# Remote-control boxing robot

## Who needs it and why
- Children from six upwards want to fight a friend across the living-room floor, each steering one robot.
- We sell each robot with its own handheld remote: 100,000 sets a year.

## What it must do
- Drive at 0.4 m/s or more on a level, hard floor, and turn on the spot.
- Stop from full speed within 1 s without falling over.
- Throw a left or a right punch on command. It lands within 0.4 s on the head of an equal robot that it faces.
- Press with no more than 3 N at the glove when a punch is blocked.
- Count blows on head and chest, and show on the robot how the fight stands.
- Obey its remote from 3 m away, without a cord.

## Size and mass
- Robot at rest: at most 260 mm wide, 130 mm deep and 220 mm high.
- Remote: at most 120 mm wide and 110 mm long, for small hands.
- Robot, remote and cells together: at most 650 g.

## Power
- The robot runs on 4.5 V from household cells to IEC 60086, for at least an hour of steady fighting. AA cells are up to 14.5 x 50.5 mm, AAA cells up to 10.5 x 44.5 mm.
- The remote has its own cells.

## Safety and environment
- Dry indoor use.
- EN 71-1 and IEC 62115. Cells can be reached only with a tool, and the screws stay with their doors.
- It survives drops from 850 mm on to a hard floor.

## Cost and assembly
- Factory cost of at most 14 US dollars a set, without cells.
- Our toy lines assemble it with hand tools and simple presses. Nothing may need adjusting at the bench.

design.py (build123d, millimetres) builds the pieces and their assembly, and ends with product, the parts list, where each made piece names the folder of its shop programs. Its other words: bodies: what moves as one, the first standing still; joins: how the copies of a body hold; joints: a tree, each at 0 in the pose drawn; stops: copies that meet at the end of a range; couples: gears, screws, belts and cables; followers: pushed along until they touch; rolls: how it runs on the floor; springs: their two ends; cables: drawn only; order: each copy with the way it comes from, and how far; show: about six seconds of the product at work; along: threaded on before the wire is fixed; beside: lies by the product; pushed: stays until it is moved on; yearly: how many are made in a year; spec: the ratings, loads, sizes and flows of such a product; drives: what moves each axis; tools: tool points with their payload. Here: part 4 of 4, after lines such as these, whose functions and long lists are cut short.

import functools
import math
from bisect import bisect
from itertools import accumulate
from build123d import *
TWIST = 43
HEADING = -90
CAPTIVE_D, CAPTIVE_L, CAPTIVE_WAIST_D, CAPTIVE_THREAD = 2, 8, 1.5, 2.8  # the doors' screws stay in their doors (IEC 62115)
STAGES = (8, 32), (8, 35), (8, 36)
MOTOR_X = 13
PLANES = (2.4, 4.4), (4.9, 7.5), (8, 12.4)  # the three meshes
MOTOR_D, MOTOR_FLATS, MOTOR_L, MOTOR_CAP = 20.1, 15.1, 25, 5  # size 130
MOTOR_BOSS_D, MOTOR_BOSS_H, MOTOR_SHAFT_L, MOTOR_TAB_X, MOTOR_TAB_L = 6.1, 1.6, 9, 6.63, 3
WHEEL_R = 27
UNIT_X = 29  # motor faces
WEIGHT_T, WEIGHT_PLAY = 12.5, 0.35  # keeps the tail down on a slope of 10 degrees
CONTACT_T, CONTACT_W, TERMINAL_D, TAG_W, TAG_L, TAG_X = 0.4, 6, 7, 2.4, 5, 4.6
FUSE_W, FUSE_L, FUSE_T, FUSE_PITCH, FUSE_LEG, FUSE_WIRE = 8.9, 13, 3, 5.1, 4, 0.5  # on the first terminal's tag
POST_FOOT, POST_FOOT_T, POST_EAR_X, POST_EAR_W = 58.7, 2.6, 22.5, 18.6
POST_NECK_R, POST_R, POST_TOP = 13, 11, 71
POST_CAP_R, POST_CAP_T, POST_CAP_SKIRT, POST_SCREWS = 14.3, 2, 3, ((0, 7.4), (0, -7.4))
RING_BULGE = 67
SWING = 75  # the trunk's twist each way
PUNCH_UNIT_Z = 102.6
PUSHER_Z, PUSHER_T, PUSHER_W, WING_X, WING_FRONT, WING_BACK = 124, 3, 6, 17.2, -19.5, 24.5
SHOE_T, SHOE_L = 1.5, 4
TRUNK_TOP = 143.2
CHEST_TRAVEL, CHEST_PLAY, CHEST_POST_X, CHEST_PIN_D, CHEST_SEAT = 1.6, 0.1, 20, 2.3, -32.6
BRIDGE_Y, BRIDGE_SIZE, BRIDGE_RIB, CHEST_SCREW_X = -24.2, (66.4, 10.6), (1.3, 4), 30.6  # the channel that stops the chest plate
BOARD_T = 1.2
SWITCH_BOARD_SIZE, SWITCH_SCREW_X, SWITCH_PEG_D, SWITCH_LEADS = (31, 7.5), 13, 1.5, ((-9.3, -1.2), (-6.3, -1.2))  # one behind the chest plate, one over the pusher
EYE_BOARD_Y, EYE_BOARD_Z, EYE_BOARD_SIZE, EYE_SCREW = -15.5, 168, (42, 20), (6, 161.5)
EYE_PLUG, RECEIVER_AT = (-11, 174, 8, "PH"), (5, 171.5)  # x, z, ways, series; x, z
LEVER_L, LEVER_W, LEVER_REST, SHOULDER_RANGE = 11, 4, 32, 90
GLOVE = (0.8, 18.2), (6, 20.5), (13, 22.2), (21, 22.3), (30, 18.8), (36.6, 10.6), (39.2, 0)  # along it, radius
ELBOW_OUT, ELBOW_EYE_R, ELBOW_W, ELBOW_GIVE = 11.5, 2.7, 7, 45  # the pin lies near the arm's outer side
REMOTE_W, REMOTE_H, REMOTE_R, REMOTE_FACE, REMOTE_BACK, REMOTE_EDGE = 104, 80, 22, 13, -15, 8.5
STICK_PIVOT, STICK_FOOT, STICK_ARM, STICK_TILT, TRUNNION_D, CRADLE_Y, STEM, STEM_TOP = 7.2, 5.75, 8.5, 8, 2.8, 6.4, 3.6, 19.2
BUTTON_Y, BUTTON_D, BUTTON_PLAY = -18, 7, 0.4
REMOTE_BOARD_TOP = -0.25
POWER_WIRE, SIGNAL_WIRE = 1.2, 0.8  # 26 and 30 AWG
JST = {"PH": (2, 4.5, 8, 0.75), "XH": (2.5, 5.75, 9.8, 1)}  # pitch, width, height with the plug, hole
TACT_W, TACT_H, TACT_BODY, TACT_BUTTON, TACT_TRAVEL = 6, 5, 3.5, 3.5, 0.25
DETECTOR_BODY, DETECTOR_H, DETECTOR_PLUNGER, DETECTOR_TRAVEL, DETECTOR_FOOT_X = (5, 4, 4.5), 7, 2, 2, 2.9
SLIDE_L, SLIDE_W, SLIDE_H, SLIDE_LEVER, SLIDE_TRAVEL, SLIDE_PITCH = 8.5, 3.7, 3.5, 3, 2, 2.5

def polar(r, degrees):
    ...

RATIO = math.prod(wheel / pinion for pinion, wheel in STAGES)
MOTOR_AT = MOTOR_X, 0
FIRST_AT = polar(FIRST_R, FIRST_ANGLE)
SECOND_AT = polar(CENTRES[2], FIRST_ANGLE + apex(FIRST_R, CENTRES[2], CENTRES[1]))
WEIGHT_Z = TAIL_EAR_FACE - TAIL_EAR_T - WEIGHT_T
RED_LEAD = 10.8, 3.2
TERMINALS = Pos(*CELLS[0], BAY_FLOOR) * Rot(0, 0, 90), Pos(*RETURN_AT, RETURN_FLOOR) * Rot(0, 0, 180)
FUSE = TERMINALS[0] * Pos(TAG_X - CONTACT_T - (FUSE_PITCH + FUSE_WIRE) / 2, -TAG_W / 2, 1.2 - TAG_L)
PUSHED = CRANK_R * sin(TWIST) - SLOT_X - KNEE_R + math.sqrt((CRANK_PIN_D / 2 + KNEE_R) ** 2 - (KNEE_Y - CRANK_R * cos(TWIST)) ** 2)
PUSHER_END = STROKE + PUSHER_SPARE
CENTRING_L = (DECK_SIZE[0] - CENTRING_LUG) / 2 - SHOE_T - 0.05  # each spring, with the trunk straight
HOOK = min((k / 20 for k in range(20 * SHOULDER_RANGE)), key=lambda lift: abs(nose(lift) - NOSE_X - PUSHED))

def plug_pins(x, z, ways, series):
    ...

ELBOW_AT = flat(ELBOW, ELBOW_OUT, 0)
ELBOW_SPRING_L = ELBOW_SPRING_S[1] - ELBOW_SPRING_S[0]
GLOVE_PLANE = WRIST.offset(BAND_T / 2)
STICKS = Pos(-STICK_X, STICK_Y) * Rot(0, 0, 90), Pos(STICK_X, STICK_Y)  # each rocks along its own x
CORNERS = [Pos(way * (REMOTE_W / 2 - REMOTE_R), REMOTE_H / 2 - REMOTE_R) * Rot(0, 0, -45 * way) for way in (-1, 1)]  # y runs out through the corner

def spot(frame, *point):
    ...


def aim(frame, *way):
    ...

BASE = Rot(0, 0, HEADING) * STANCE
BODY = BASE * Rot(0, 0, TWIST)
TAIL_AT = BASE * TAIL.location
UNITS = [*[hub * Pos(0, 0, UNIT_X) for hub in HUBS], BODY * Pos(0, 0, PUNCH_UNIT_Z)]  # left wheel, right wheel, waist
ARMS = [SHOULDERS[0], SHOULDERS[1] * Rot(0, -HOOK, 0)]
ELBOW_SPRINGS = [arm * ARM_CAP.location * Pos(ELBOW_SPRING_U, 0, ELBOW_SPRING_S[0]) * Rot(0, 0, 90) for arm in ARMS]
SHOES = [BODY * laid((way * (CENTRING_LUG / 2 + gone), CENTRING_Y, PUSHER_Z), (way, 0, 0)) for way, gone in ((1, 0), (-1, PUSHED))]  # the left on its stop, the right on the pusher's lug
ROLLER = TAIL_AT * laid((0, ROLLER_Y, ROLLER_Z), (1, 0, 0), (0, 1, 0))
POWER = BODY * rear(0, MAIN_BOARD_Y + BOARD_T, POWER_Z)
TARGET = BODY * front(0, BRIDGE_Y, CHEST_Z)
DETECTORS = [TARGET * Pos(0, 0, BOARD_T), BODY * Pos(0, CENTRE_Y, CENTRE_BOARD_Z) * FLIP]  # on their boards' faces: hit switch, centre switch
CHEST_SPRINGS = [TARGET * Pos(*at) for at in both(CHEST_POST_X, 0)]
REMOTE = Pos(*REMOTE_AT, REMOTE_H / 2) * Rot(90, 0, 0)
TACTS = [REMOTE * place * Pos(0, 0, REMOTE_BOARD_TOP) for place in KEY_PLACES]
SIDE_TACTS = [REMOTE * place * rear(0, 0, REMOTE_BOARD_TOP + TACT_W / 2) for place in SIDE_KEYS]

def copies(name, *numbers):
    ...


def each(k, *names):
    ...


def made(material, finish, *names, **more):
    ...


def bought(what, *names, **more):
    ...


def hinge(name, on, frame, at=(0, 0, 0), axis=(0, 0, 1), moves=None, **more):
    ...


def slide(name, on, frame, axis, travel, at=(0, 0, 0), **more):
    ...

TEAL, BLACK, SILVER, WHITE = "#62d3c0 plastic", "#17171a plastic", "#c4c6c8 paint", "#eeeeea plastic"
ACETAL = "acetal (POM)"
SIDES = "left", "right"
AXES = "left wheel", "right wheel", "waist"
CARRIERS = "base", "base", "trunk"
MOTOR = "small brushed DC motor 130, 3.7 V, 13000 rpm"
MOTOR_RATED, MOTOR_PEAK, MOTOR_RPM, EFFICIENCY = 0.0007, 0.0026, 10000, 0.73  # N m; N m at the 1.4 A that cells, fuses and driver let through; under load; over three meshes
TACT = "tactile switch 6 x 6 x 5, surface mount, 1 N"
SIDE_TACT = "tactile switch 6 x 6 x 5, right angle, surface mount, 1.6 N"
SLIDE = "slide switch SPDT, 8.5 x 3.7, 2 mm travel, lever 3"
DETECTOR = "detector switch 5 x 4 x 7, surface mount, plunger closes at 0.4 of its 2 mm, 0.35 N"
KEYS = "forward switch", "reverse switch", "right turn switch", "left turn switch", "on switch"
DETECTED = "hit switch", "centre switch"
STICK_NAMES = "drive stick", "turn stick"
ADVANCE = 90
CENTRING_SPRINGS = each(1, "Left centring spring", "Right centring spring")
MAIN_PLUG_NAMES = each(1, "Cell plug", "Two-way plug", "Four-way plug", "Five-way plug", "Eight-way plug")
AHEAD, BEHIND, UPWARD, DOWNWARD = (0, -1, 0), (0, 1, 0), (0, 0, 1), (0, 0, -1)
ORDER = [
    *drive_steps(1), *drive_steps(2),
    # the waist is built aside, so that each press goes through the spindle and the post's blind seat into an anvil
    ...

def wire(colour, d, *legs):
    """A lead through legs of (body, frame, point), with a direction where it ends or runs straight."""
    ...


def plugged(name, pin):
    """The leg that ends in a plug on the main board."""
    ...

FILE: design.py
def in_trunk(*points, shift=(0, 0, 0)):
    return [("trunk", BODY, tuple(Vector(at) + Vector(shift))) for at in points]


def through_post(r, angle, k):
    """Up the waist post, then in a loose loop that takes the twist; k counts the six leads."""
    loop = (-10, -9, 88), (-14, -13, 98), (-22, -12, 96), (-22.5, -6, 88)
    return *[("base", BASE, (*polar(r, angle), z), UPWARD) for z in (POST_FOOT, POST_TOP + POST_CAP_T)], *in_trunk(*loop, shift=(0.4 * k, 1.3 * k, 0))

def leads():
    tab = MOTOR_L + MOTOR_TAB_L / 2
    low, high = WHEEL_R - MOTOR_TAB_X, WHEEL_R + MOTOR_TAB_X
    tag = TAG_X - CONTACT_T / 2, 0, 0.5 - TAG_L
    cells = [
        wire("red", POWER_WIRE, ("base", TAIL_AT * TERMINALS[1], tag, DOWNWARD), ("base", TAIL_AT, (*RED_LEAD, WEIGHT_Z + WEIGHT_T), DOWNWARD), ("base", TAIL_AT, (*RED_LEAD, WEIGHT_Z), DOWNWARD), ("base", TAIL_AT, (11.2, 3.6, -52)), ("base", BASE, (-9.4, 2.6, 51)),
             *through_post(7.5, 160, 4), plugged("cells", 0)),
        wire("black", POWER_WIRE, ("base", TAIL_AT * FUSE, (-FUSE_PITCH / 2, 0.5, 0), AHEAD), *through_post(6, 145, 5), plugged("cells", 1))]
    wheels = [wire(colour, POWER_WIRE, ("base", BASE, (way * (UNIT_X - tab), 1 - MOTOR_X, z), (0, 1, 0.2)), ("base", BASE, bend), *through_post(r, angle, 3 - pin), plugged("wheels", pin))
              for pin, (way, colour, z, bend, r, angle) in enumerate((
                  (-1, "blue", high, (-5, -5.5, 42), 8, 200), (-1, "white", low, (-3, -5.5, 32), 5.2, 203), (1, "blue", high, (0.5, -7, 44), 8, 218), (1, "white", low, (2, -5, 32), 5.2, 228)))]
    z = PUNCH_UNIT_Z - tab - 0.7
    waist = [wire("blue", POWER_WIRE, ("trunk", BODY, (MOTOR_X + 1, MOTOR_TAB_X, z), (0.3, 1, 0)), *in_trunk((10, 15, 78.5), (2, 10, 83), (-5, 4.5, 88), (-11.3, 8, 90.5)), plugged("punch", 0)),
             wire("white", POWER_WIRE, ("trunk", BODY, (MOTOR_X + 1, -MOTOR_TAB_X, z), (1, 0, 0)), *in_trunk((23, -1, 78), (21, 11, 79), (10, 16, 81), (1, 10, 85), (-4.5, 6, 89), (-9.3, 9.5, 90.5)), plugged("punch", 1))]
    way = (-14.5, 13, 137), (-25, 26, 132), (-27.5, 30, 122), (-27, 25.5, 112.5), (-25, 9, 102), (-14, 6, 96), (-6, 8, 92)  # behind the deck, whose rib keeps them from the pusher
    centre = [wire("green", SIGNAL_WIRE, ("trunk", DETECTORS[1], (*at, -BOARD_T), DOWNWARD), *in_trunk(*way, shift=(pin - 3.5, 0, pin - 3.5)), plugged("punch", pin)) for pin, at in enumerate(SWITCH_LEADS, 3)]
    loop = (-10, -30, 102.5), (-10, -27, 94), (-8, -19, 82), (-14, -15, 78), (-21, -7, 79.5), (-20, 5, 82.5)  # long enough to lay the front aside
    chest = [wire("yellow", SIGNAL_WIRE, ("trunk", DETECTORS[0], (*at, 0), UPWARD), *in_trunk(*loop, shift=(2 * pin, 0, 0)), plugged("chest", pin)) for pin, at in enumerate(SWITCH_LEADS)]
    route = [((-20.5, 8.5, 98), UPWARD), ((-27.5, 15, 99), UPWARD), ((-26.5, 26, 110), (1, 0, 0.4)), ((-19, 30, 123), (1, 0, 0)), ((-10, 18, 135), (1, 0, 0)), ((0, 0, TRUNK_TOP + 1), (1, 0, 0)),
             ((-6, 3, 165), (1, 0, 0))]  # the ribbon's middle, and which way it lies flat
    head = [wire("grey", SIGNAL_WIRE, (*plugged("head", k)[:3], AHEAD), *[("trunk", BODY, tuple(Vector(at) + Vector(flat) * (k - 3.5) * SIGNAL_WIRE)) for at, flat in route],
                 ("trunk", BODY, (x, EYE_BOARD_Y + BOARD_T + JST["PH"][2], z - 0.55), AHEAD)) for k, (x, z) in enumerate(plug_pins(*EYE_PLUG))]
    return [*cells, *wheels, *waist, *centre, *chest, *head]


product = {
    "name": "Remote-control boxing robot",
    "yearly": 100000,
    "pieces": {
        **made("ABS", TEAL, "Base front", "Base back", "Tail cap", "Trunk front", "Trunk back", "Chest plate", "Head front", "Head back",
               "Cap front", "Cap back", "Forearm front", "Forearm back", "Badge", "Glove front", "Glove back", "Battery door", "Trigger"),
        **made("ABS", BLACK, "Tail band", "Waist ring", "Neck ring", "Punch lid", "Chest bridge", "Remote front", "Remote back", "Remote door", "Stick lever", "Stick cap"),
        **made("ABS", WHITE, "Wheel", "Power button"),
        **made("ABS", SILVER, "Hub cap", "Stud", "Eye rim"),
        **made("TPU", SILVER, "Ear"),
        **made("PC", "#f4f1e4 plastic", "Eye lens", "Crest", "Pilot lens"),
        **made(ACETAL, WHITE, "Gear case", "Gear cover", "Pinion", "First cluster", "Waist crank", "Spring shoe"),
        **made("PA6-GF30", BLACK, "Second cluster", "Output gear"),  # their teeth take the rotor's shock at the end of a punch
        **made(ACETAL, BLACK, "Waist post", "Post cap", "Punch deck", "Tail roller", "Upper link"),
        **made("PA6", BLACK, "Pusher", "Lower link"),  # both slide on acetal
        **made("sintered steel", "blackened steel", "Tail weight"),
        **made("TPE", "black rubber", "Tyre"),
        **made("bolt steel 23MnB4", "nickel", "Axle", "Spindle", "Hinge pin", "Roller pin"),
        **made("steel DC01", "nickel", "Cell bridge", "Cell terminal", "Remote terminal"),
        **made("spring steel", "nickel", "Cell spring", "Left centring spring", "Right centring spring", "Elbow spring", "Chest spring", "Stick spring"),
        **made("FR4", "green", "Main board", "Switch board", "Eye board", "Remote board"),
        **bought(MOTOR, "Motor", material="steel", finish="zinc steel", grams=16.6),
        **bought(MOTOR, "Motor shaft", material="steel", finish="steel", grams=0.27),
        **bought("ceramic disc capacitor 100 nF 50 V", "Capacitor", material="ceramic", finish="#c8782c plastic", grams=0.1),
        **bought(TACT, "Tact switch", material="PA6", finish="black plastic", grams=0.25),
        **bought(TACT, "Tact button", material="PA6", finish="black plastic", grams=0.034),
        **bought(SIDE_TACT, "Side switch", material="PA6", finish="black plastic", grams=0.3),
        **bought(SIDE_TACT, "Side button", material="PA6", finish="black plastic", grams=0.034),
        **bought(SLIDE, "Power switch", material="steel", finish="nickel", grams=0.24),
        **bought(SLIDE, "Power switch lever", material="PA6", finish="black plastic", grams=0.04),
        **bought(DETECTOR, "Detector switch", material="PA6", finish="black plastic", grams=0.12),
        **bought(DETECTOR, "Detector plunger", material="PA6", finish="white plastic", grams=0.013),
        **bought("spring vibration switch SW-18020P, 4.5 x 12", "Shock switch", material="PA6", finish="black plastic", grams=0.3),
        **bought("resettable fuse, radial, 16 V, holds 1.6 A, trips at 3.2 A", "Cell fuse", material="PA6", finish="#d8b030 plastic", grams=0.45),
        **bought("JST XH connector, 2 ways, 3 A, header with plug", "Cell plug", material="PA6", finish="white plastic", grams=0.4),
        **{f"{word}-way plug": {"bought": f"JST PH connector, {ways} ways, 2 A, header with plug", "material": "PA6", "finish": "white plastic", "grams": round(0.05 + 0.075 * ways, 2)}
           for word, ways in (("Two", 2), ("Four", 4), ("Five", 5), ("Eight", 8))},
        **bought("LED 5", "Eye lamp", "Infrared lamp", finish="clear"),
        **bought("CELL AA", "AA cell", grams=23),
        **bought("CELL AAA", "AAA cell", grams=11.5),
        **bought("ISO2338 2x14", "Gear pin"),
        **bought("ISO2338 3x20", "Shoulder pin"),
        **bought("TAPPING 2.2x6.5", "Cover screw", "Post screw", "Lid screw", "Chest screw", "Board screw", "Switch screw"),
        **bought("captive pan-head screw M2 x 8, waisted shank, cross recess", "Door screw", material="steel", finish="nickel", grams=0.24,
                 threads=[{"male": True, "d": CAPTIVE_D, "pitch": 0.4, "from": [0, 0, CAPTIVE_THREAD - CAPTIVE_L], "to": [0, 0, -CAPTIVE_L]}]),
        **bought("DIN6799 1.5", "Door clip"),
        **bought("INSERT M2x3", "Door insert"),
        **bought("TAPPING 2.2x19", "Tail screw"),
        **bought("TAPPING 2.6x10", "Base screw", "Trunk screw", "Head screw", "Remote screw"),
        **bought("TAPPING 2.6x19", "Collar screw"),
    },
    "bodies": {
        "base": ["Base front-1", "Base back-1"],
        **{AXES[k - 1]: each(k, "Axle", "Output gear", "Wheel", "Tyre", "Hub cap") for k in (1, 2)},
        "tail roller": ["Tail roller-1"],
        "trunk": [*each(1, "Waist ring", "Punch deck", "Punch lid", "Trunk front", "Trunk back", "Chest bridge", "Main board", "Power switch", "Neck ring",
                        "Head front", "Head back", "Eye board", "Shock switch", "Crest"),
                  *each(3, "Gear case", "Motor", "Capacitor"), *copies("Gear pin", 5, 6), *copies("Cover screw", 5, 6), *copies("Lid screw", 1, 2, 3), *MAIN_PLUG_NAMES, "Eight-way plug-2",
                  *copies("Stud", 1, 2, 3, 4), *copies("Board screw", 1, 2, 3, 4),
                  *[copy for k in (1, 2) for copy in each(k, "Collar screw", "Trunk screw", "Chest screw", "Chest spring", "Switch board", "Detector switch", "Switch screw",
                                                          "Head screw", "Eye lens", "Eye rim", "Eye lamp", "Ear", "Shoulder pin")]],
        **{f"{axis} {part}": each(k, *names) for k, axis in enumerate(AXES, 1)
           for part, names in (("rotor", ("Motor shaft", "Pinion")), ("first gear", ("First cluster",)), ("second gear", ("Second cluster",)))},
        "pusher": ["Pusher-1"],
        **{f"{side} shoe": [f"Spring shoe-{k}", CENTRING_SPRINGS[k - 1]] for k, side in enumerate(SIDES, 1)},
        **{f"{side} upper arm": each(k, "Upper link", "Elbow spring", "Cap front", "Cap back") for k, side in enumerate(SIDES, 1)},
        **{f"{side} forearm": each(k, "Lower link", "Hinge pin", "Forearm front", "Forearm back", "Badge", "Glove front", "Glove back") for k, side in enumerate(SIDES, 1)},
        "chest plate": ["Chest plate-1"],
        "power switch": ["Power switch lever-1"],
        **{key: [f"Detector plunger-{k}"] for k, key in enumerate(DETECTED, 1)},
        **{key: [f"Tact button-{k}"] for k, key in enumerate(KEYS, 1)},
        **{name: each(k, "Stick lever", "Stick cap") for k, name in enumerate(STICK_NAMES, 1)},
        **{f"{side} trigger": [f"Trigger-{k}"] for k, side in enumerate(SIDES, 1)},
        **{f"{side} punch switch": [f"Side button-{k}"] for k, side in enumerate(SIDES, 1)},
        "on button": ["Power button-1"],
        "remote": [*each(1, "Remote front", "Remote back", "Remote door", "Remote board", "Pilot lens"), "Cell bridge-4", *copies("Cell spring", 5, 6),
                   *[copy for k in (3, 4) for copy in each(k, "Door screw", "Door clip", "Door insert")], *copies("Remote screw", 1, 2, 3, 4, 5), *copies("Tact switch", 1, 2, 3, 4, 5),
                   *[copy for k in (1, 2) for copy in each(k, "Remote terminal", "AAA cell", "Side switch", "Infrared lamp", "Stick spring")]],
    },
    "joins": [
        *[[*each(k, a, b), how] for k in (1, 2, 3) for a, b, how in (("Pinion", "Motor shaft", "press"), ("Capacitor", "Motor", "solder"))],
        *[[*each(k, a, b), how] for k in (1, 2) for a, b, how in (
            ("Output gear", "Axle", "press"), ("Wheel", "Axle", "press"), ("Hub cap", "Wheel", "glue"), ("Hinge pin", "Lower link", "press"),
            ("Tyre", "Wheel", "press"),  # stretched over the rim
            ("Cap front", "Cap back", "glue"), ("Forearm front", "Forearm back", "glue"), ("Badge", "Forearm back", "glue"), ("Glove front", "Glove back", "glue"), ("Stick cap", "Stick lever", "glue"))],
        *[[name, "Spindle-1", "press"] for name in ("Waist post-1", "Output gear-3", "Waist crank-1")],
        ["Roller pin-1", "Tail cap-1", "press"],
        *[[f"Door insert-{k}", name, "press"] for k, name in enumerate(("Tail cap-1", "Tail cap-1", "Remote back-1", "Remote back-1"), 1)],  # set with heat
        ["Cell fuse-1", "Cell terminal-1", "solder"],
        *[[name, "Tail cap-1", "stake"] for name in ("Cell bridge-1", *copies("Cell terminal", 1, 2))],
        *[[name, "Battery door-1", "stake"] for name in copies("Cell bridge", 2, 3)],
        *[[f"Cell spring-{k}", name, "solder"] for k, name in enumerate(("Cell terminal-1", "Cell bridge-1", "Cell bridge-2", "Cell terminal-2", "Remote terminal-1", "Cell bridge-4"), 1)],
        *[[name, "Trunk front-1", "glue"] for name in copies("Stud", 1, 2, 3, 4)],
        *[[name, "Head front-1", "glue"] for name in (*copies("Eye rim", 1, 2), "Crest-1")],
        *[[*each(k, "Detector switch", "Switch board"), "solder"] for k in (1, 2)],
        *[[name, "Main board-1", "solder"] for name in (*MAIN_PLUG_NAMES, "Power switch-1")],
        *[[name, "Eye board-1", "solder"] for name in (*copies("Eye lamp", 1, 2), "Shock switch-1", "Eight-way plug-2")],
        *[[name, "Remote board-1", "solder"] for name in (*copies("Tact switch", 1, 2, 3, 4, 5), *copies("Side switch", 1, 2), *copies("Infrared lamp", 1, 2), *copies("Remote terminal", 1, 2))],
        ["Cell bridge-4", "Remote back-1", "glue"],
        ["Pilot lens-1", "Remote front-1", "glue"],
    ],
    "joints": [
        *[hinge(axis, "base", unit) for axis, unit in zip(AXES[:2], UNITS)],
        hinge("tail roller", "base", ROLLER),
        hinge("waist", "base", BASE, (0, 0, RING_BULGE), moves="trunk", range=[-SWING - TWIST, SWING - TWIST]),
        *[hinge(f"{axis} {part}", on, unit, (*at, plane[0])) for axis, on, unit in zip(AXES, CARRIERS, UNITS)
          for part, at, plane in zip(("rotor", "first gear", "second gear"), (MOTOR_AT, FIRST_AT, SECOND_AT), PLANES)],
        slide("pusher", "trunk", BODY, (1, 0, 0), [round(PUSHED - PUSHER_END, 2), round(PUSHED + PUSHER_END, 2)], (0, 0, PUSHER_Z)),
        *[slide(f"{side} shoe", "trunk", place, UPWARD, [round(-gone, 2), round(PUSHER_END - gone, 2)]) for side, place, gone in zip(SIDES, SHOES, (0, PUSHED))],
        *[hinge(f"{side} shoulder", "trunk", arm, axis=AHEAD, moves=f"{side} upper arm", range=[-lift, SHOULDER_RANGE - lift]) for side, arm, lift in zip(SIDES, ARMS, (0, HOOK))],
        *[hinge(f"{side} elbow", f"{side} upper arm", arm, (ELBOW_AT[0], 0, ELBOW_AT[1]), AHEAD, f"{side} forearm", range=[0, ELBOW_GIVE])
          for k, (side, arm) in enumerate(zip(SIDES, ARMS), 1)],  # it gives when the glove is caught, and its spring bends it again
        slide("chest plate", "trunk", TARGET, DOWNWARD, [0, CHEST_TRAVEL]),
        slide("power switch", "trunk", POWER, (1, 0, 0), [0, SLIDE_TRAVEL], holds_by=each(1, "Power switch", "Power switch lever")),
        slide("remote", "base", REMOTE, (1, 0, 0), [0, ADVANCE], loose=True),
        *[slide(key, "trunk", place, DOWNWARD, [0, DETECTOR_TRAVEL]) for key, place in zip(DETECTED, DETECTORS)],
        *[slide(key, "remote", place, DOWNWARD, [0, TACT_TRAVEL]) for key, place in zip(KEYS, TACTS)],
        *[hinge(name, "remote", REMOTE * place, (0, 0, STICK_PIVOT), BEHIND, range=[-STICK_TILT, STICK_TILT]) for name, place in zip(STICK_NAMES, STICKS)],
        *[slide(f"{side} trigger", "remote", REMOTE * place, AHEAD, [0, BUTTON_PLAY + TACT_TRAVEL], (0, REMOTE_R, 0), holds_by="hand") for side, place in zip(SIDES, CORNERS)],  # its switch springs it back
        *[slide(f"{side} punch switch", "remote", place, DOWNWARD, [0, TACT_TRAVEL]) for side, place in zip(SIDES, SIDE_TACTS)],
        slide("on button", "remote", REMOTE, DOWNWARD, [0, BUTTON_PLAY + TACT_TRAVEL], (0, BUTTON_Y, REMOTE_FACE), holds_by="hand"),  # its switch springs it back
    ],
    "stops": [
        *[{"joint": "waist", "at": way * SWING - TWIST, "between": ["Waist ring-1", "Waist post-1"]} for way in (-1, 1)],
        *[{"joint": f"{side} shoulder", "at": -lift, "between": [f"Upper link-{k}", "Trunk back-1"]} for k, (side, lift) in enumerate(zip(SIDES, (0, HOOK)), 1)],
        *[{"joint": f"{side} elbow", "at": 0, "between": each(k, "Lower link", "Upper link")} for k, side in enumerate(SIDES, 1)],
        *[{"joint": "chest plate", "at": at, "between": ["Chest plate-1", name]} for at, name in ((0, "Trunk front-1"), (CHEST_TRAVEL, "Chest bridge-1"))],
        *[{"joint": f"{side} shoe", "at": round(-gone, 2), "between": [f"Spring shoe-{k}", "Punch deck-1"]} for k, (side, gone) in enumerate(zip(SIDES, (0, PUSHED)), 1)],
    ],
    "couples": [
        *[{"follows": follower, "drive": drive, "ratio": way * wheel / pinion, "between": each(k, *pair)}
          for k, axis in enumerate(AXES, 1) for follower, drive, way, (pinion, wheel), pair in (
              (f"{axis} second gear", axis, 1 if axis == "waist" else -1, STAGES[2], ("Second cluster", "Output gear")),  # the waist's train walks round its fixed gear
              (f"{axis} first gear", f"{axis} second gear", -1, STAGES[1], ("First cluster", "Second cluster")),
              (f"{axis} rotor", f"{axis} first gear", -1, STAGES[0], ("Pinion", "First cluster")))],
    ],
    "followers": [
        {"joint": "pusher", "between": ["Pusher-1", "Waist crank-1"], "pushed": True},
        *[{"joint": f"{side} shoe", "between": [f"Spring shoe-{k}", "Pusher-1"], "toward": -1} for k, side in enumerate(SIDES, 1)],
        *[{"joint": f"{side} shoulder", "between": [f"Upper link-{k}", "Pusher-1"], "toward": -1} for k, side in enumerate(SIDES, 1)],
        *[{"joint": key, "between": [f"Detector plunger-{k}", by], "toward": -1} for k, (key, by) in enumerate(zip(DETECTED, ("Chest plate-1", "Pusher-1")), 1)],
        *[{"joint": key, "between": [f"Tact button-{k}", by], "toward": -1} for k, (key, by) in enumerate(zip(KEYS, (*copies("Stick lever", 1, 1, 2, 2), "Power button-1")), 1)],
        *[{"joint": f"{side} punch switch", "between": each(k, "Side button", "Trigger"), "toward": -1} for k, side in enumerate(SIDES, 1)],
    ],
    "springs": [
        *[{"copy": name, "from": [f"{side} shoe", spot(place, 0, 0, SHOE_T)], "to": ["trunk", spot(place, 0, 0, SHOE_T + CENTRING_L - gone)]}
          for name, side, place, gone in zip(CENTRING_SPRINGS, SIDES, SHOES, (0, PUSHED))],
        *[{"copy": f"Elbow spring-{k}", "from": [f"{side} upper arm", spot(place, 0, 0, 0)], "to": [f"{side} forearm", spot(place, 0, 0, ELBOW_SPRING_L)]}
          for k, (side, place) in enumerate(zip(SIDES, ELBOW_SPRINGS), 1)],
        *[{"copy": f"Chest spring-{k}", "from": ["trunk", spot(place, 0, 0, 0)], "to": ["chest plate", spot(place, 0, 0, BRIDGE_Y - CHEST_SEAT)]} for k, place in enumerate(CHEST_SPRINGS, 1)],
        *[{"copy": f"Stick spring-{k}", "from": ["remote", spot(REMOTE * place, 0, 0, REMOTE_BOARD_TOP)], "to": [name, spot(REMOTE * place, 0, 0, STICK_FOOT)]}
          for k, (name, place) in enumerate(zip(STICK_NAMES, STICKS), 1)],
    ],
    "rolls": {"along": aim(Rot(0, 0, HEADING), *AHEAD), "wheels": [["left wheel", "Tyre-1"], ["right wheel", "Tyre-2"], ["tail roller", "Tail roller-1"]]},
    "drives": [{"joint": axis, "by": each(k, "Motor", "Motor shaft"), "rated": round(MOTOR_RATED * RATIO * EFFICIENCY, 3), "peak": round(MOTOR_PEAK * RATIO * EFFICIENCY, 2),
                "speed": round(6 * MOTOR_RPM / RATIO, -1)} for k, axis in enumerate(AXES, 1)],
    "tools": [{"on": f"Glove front-{k}", "at": spot(arm * GLOVE_PLANE.location, 0, 0, GLOVE[-1][0]), "payload_kg": 0} for k, arm in enumerate(ARMS, 1)],
    # Supply: three AA cells, 4.5 V, 3 A at most. A resettable fuse on the first terminal (holds 1.6 A) guards the red and black leads to the main board's 3 A plug.
    #   There two transistors lie back to back: one blocks reversed cells, and the slide switch turns the other on. It cuts all three drives.
    #   Each motor has a bridge of four transistors (AO3401A and AO3400A, 4 A), a resettable fuse (a wheel's holds 0.5 A, the waist's 0.75), a 2 A plug, and a blue and a white lead. Stalled it takes 1.4 to 1.5 A, and a wheel's fuse opens within a second or two.
    #   Every gate has an output of its own and a resistor that holds it off, so the controller leaves dead time in each leg and no leg shorts the cells.
    #   Wheel motors, by leads up the waist post: 0.2 A at 0.5 m/s, 0.46 A with the tyre slipping. The tail lifts at 1.7 m/s2, so the controller ramps them at 1 m/s2; at a reset they run free and stop at 1.2.
    #   Waist motor: 0.8 A for the 0.2 s of a punch (0.3 s on half-used cells). The controller times it from the middle, eases it before the stop, and drives it back until the centre switch changes over. It gives up after 0.5 s, so a held trunk doesn't stall the motor for long.
    #   Controller and receiver: 4.2 V, 10 mA, behind a diode and 470 uF that bridge a motor's start.
    #   Centre switch: an input, by the two green leads; it is closed on one side of the middle and open on the other, so the trunk finds the middle from anywhere.
    #   Hit switch behind the chest plate: an input, by the two yellow leads.
    #   Shock switch in the head: an input, which the controller passes over during its own punch. With the receiver and the eye lamps (three outputs, 18 mA a colour) it uses the grey eight-core ribbon through the neck.
    #   There are no brakes or encoders.
    # Remote: two AAA cells, 3 V, 130 mA in pulses, through a resettable fuse of 0.2 A and a transistor that blocks reversed cells; its contacts are soldered into its board.
    # The controllers' firmware is only described here, not written
    # A dab of hot glue in the waist post grips the six leads that rise through it; it isn't drawn
    "cables": leads(),
    "order": ORDER,
    "show": [
        {"light": True, "seconds": 0.3},
        {"move": {"waist": -TWIST}, "seconds": 0.6},
        {"move": {"drive stick": STICK_TILT, "roll": ADVANCE, "remote": ADVANCE}, "seconds": 1.2},
        {"move": {"drive stick": 0, "left trigger": BUTTON_PLAY + TACT_TRAVEL, "waist": -SWING - TWIST}, "seconds": 0.6},
        {"move": {"left trigger": 0, "right trigger": BUTTON_PLAY + TACT_TRAVEL, "waist": SWING - TWIST}, "seconds": 1},
        {"move": {"right trigger": 0, "waist": -TWIST}, "seconds": 0.6},
        {"move": {"chest plate": CHEST_TRAVEL}, "seconds": 0.2},
        {"move": {"chest plate": 0, "drive stick": -STICK_TILT, "roll": 0, "remote": 0}, "seconds": 1.2},
        {"move": {"drive stick": 0, "waist": 0}, "seconds": 0.5},
    ],
    "beside": ["Remote front-1", "Remote back-1"],
    "spec": {"grams": 520, "volts": 4.5},  # the remote has its own 3 V
}
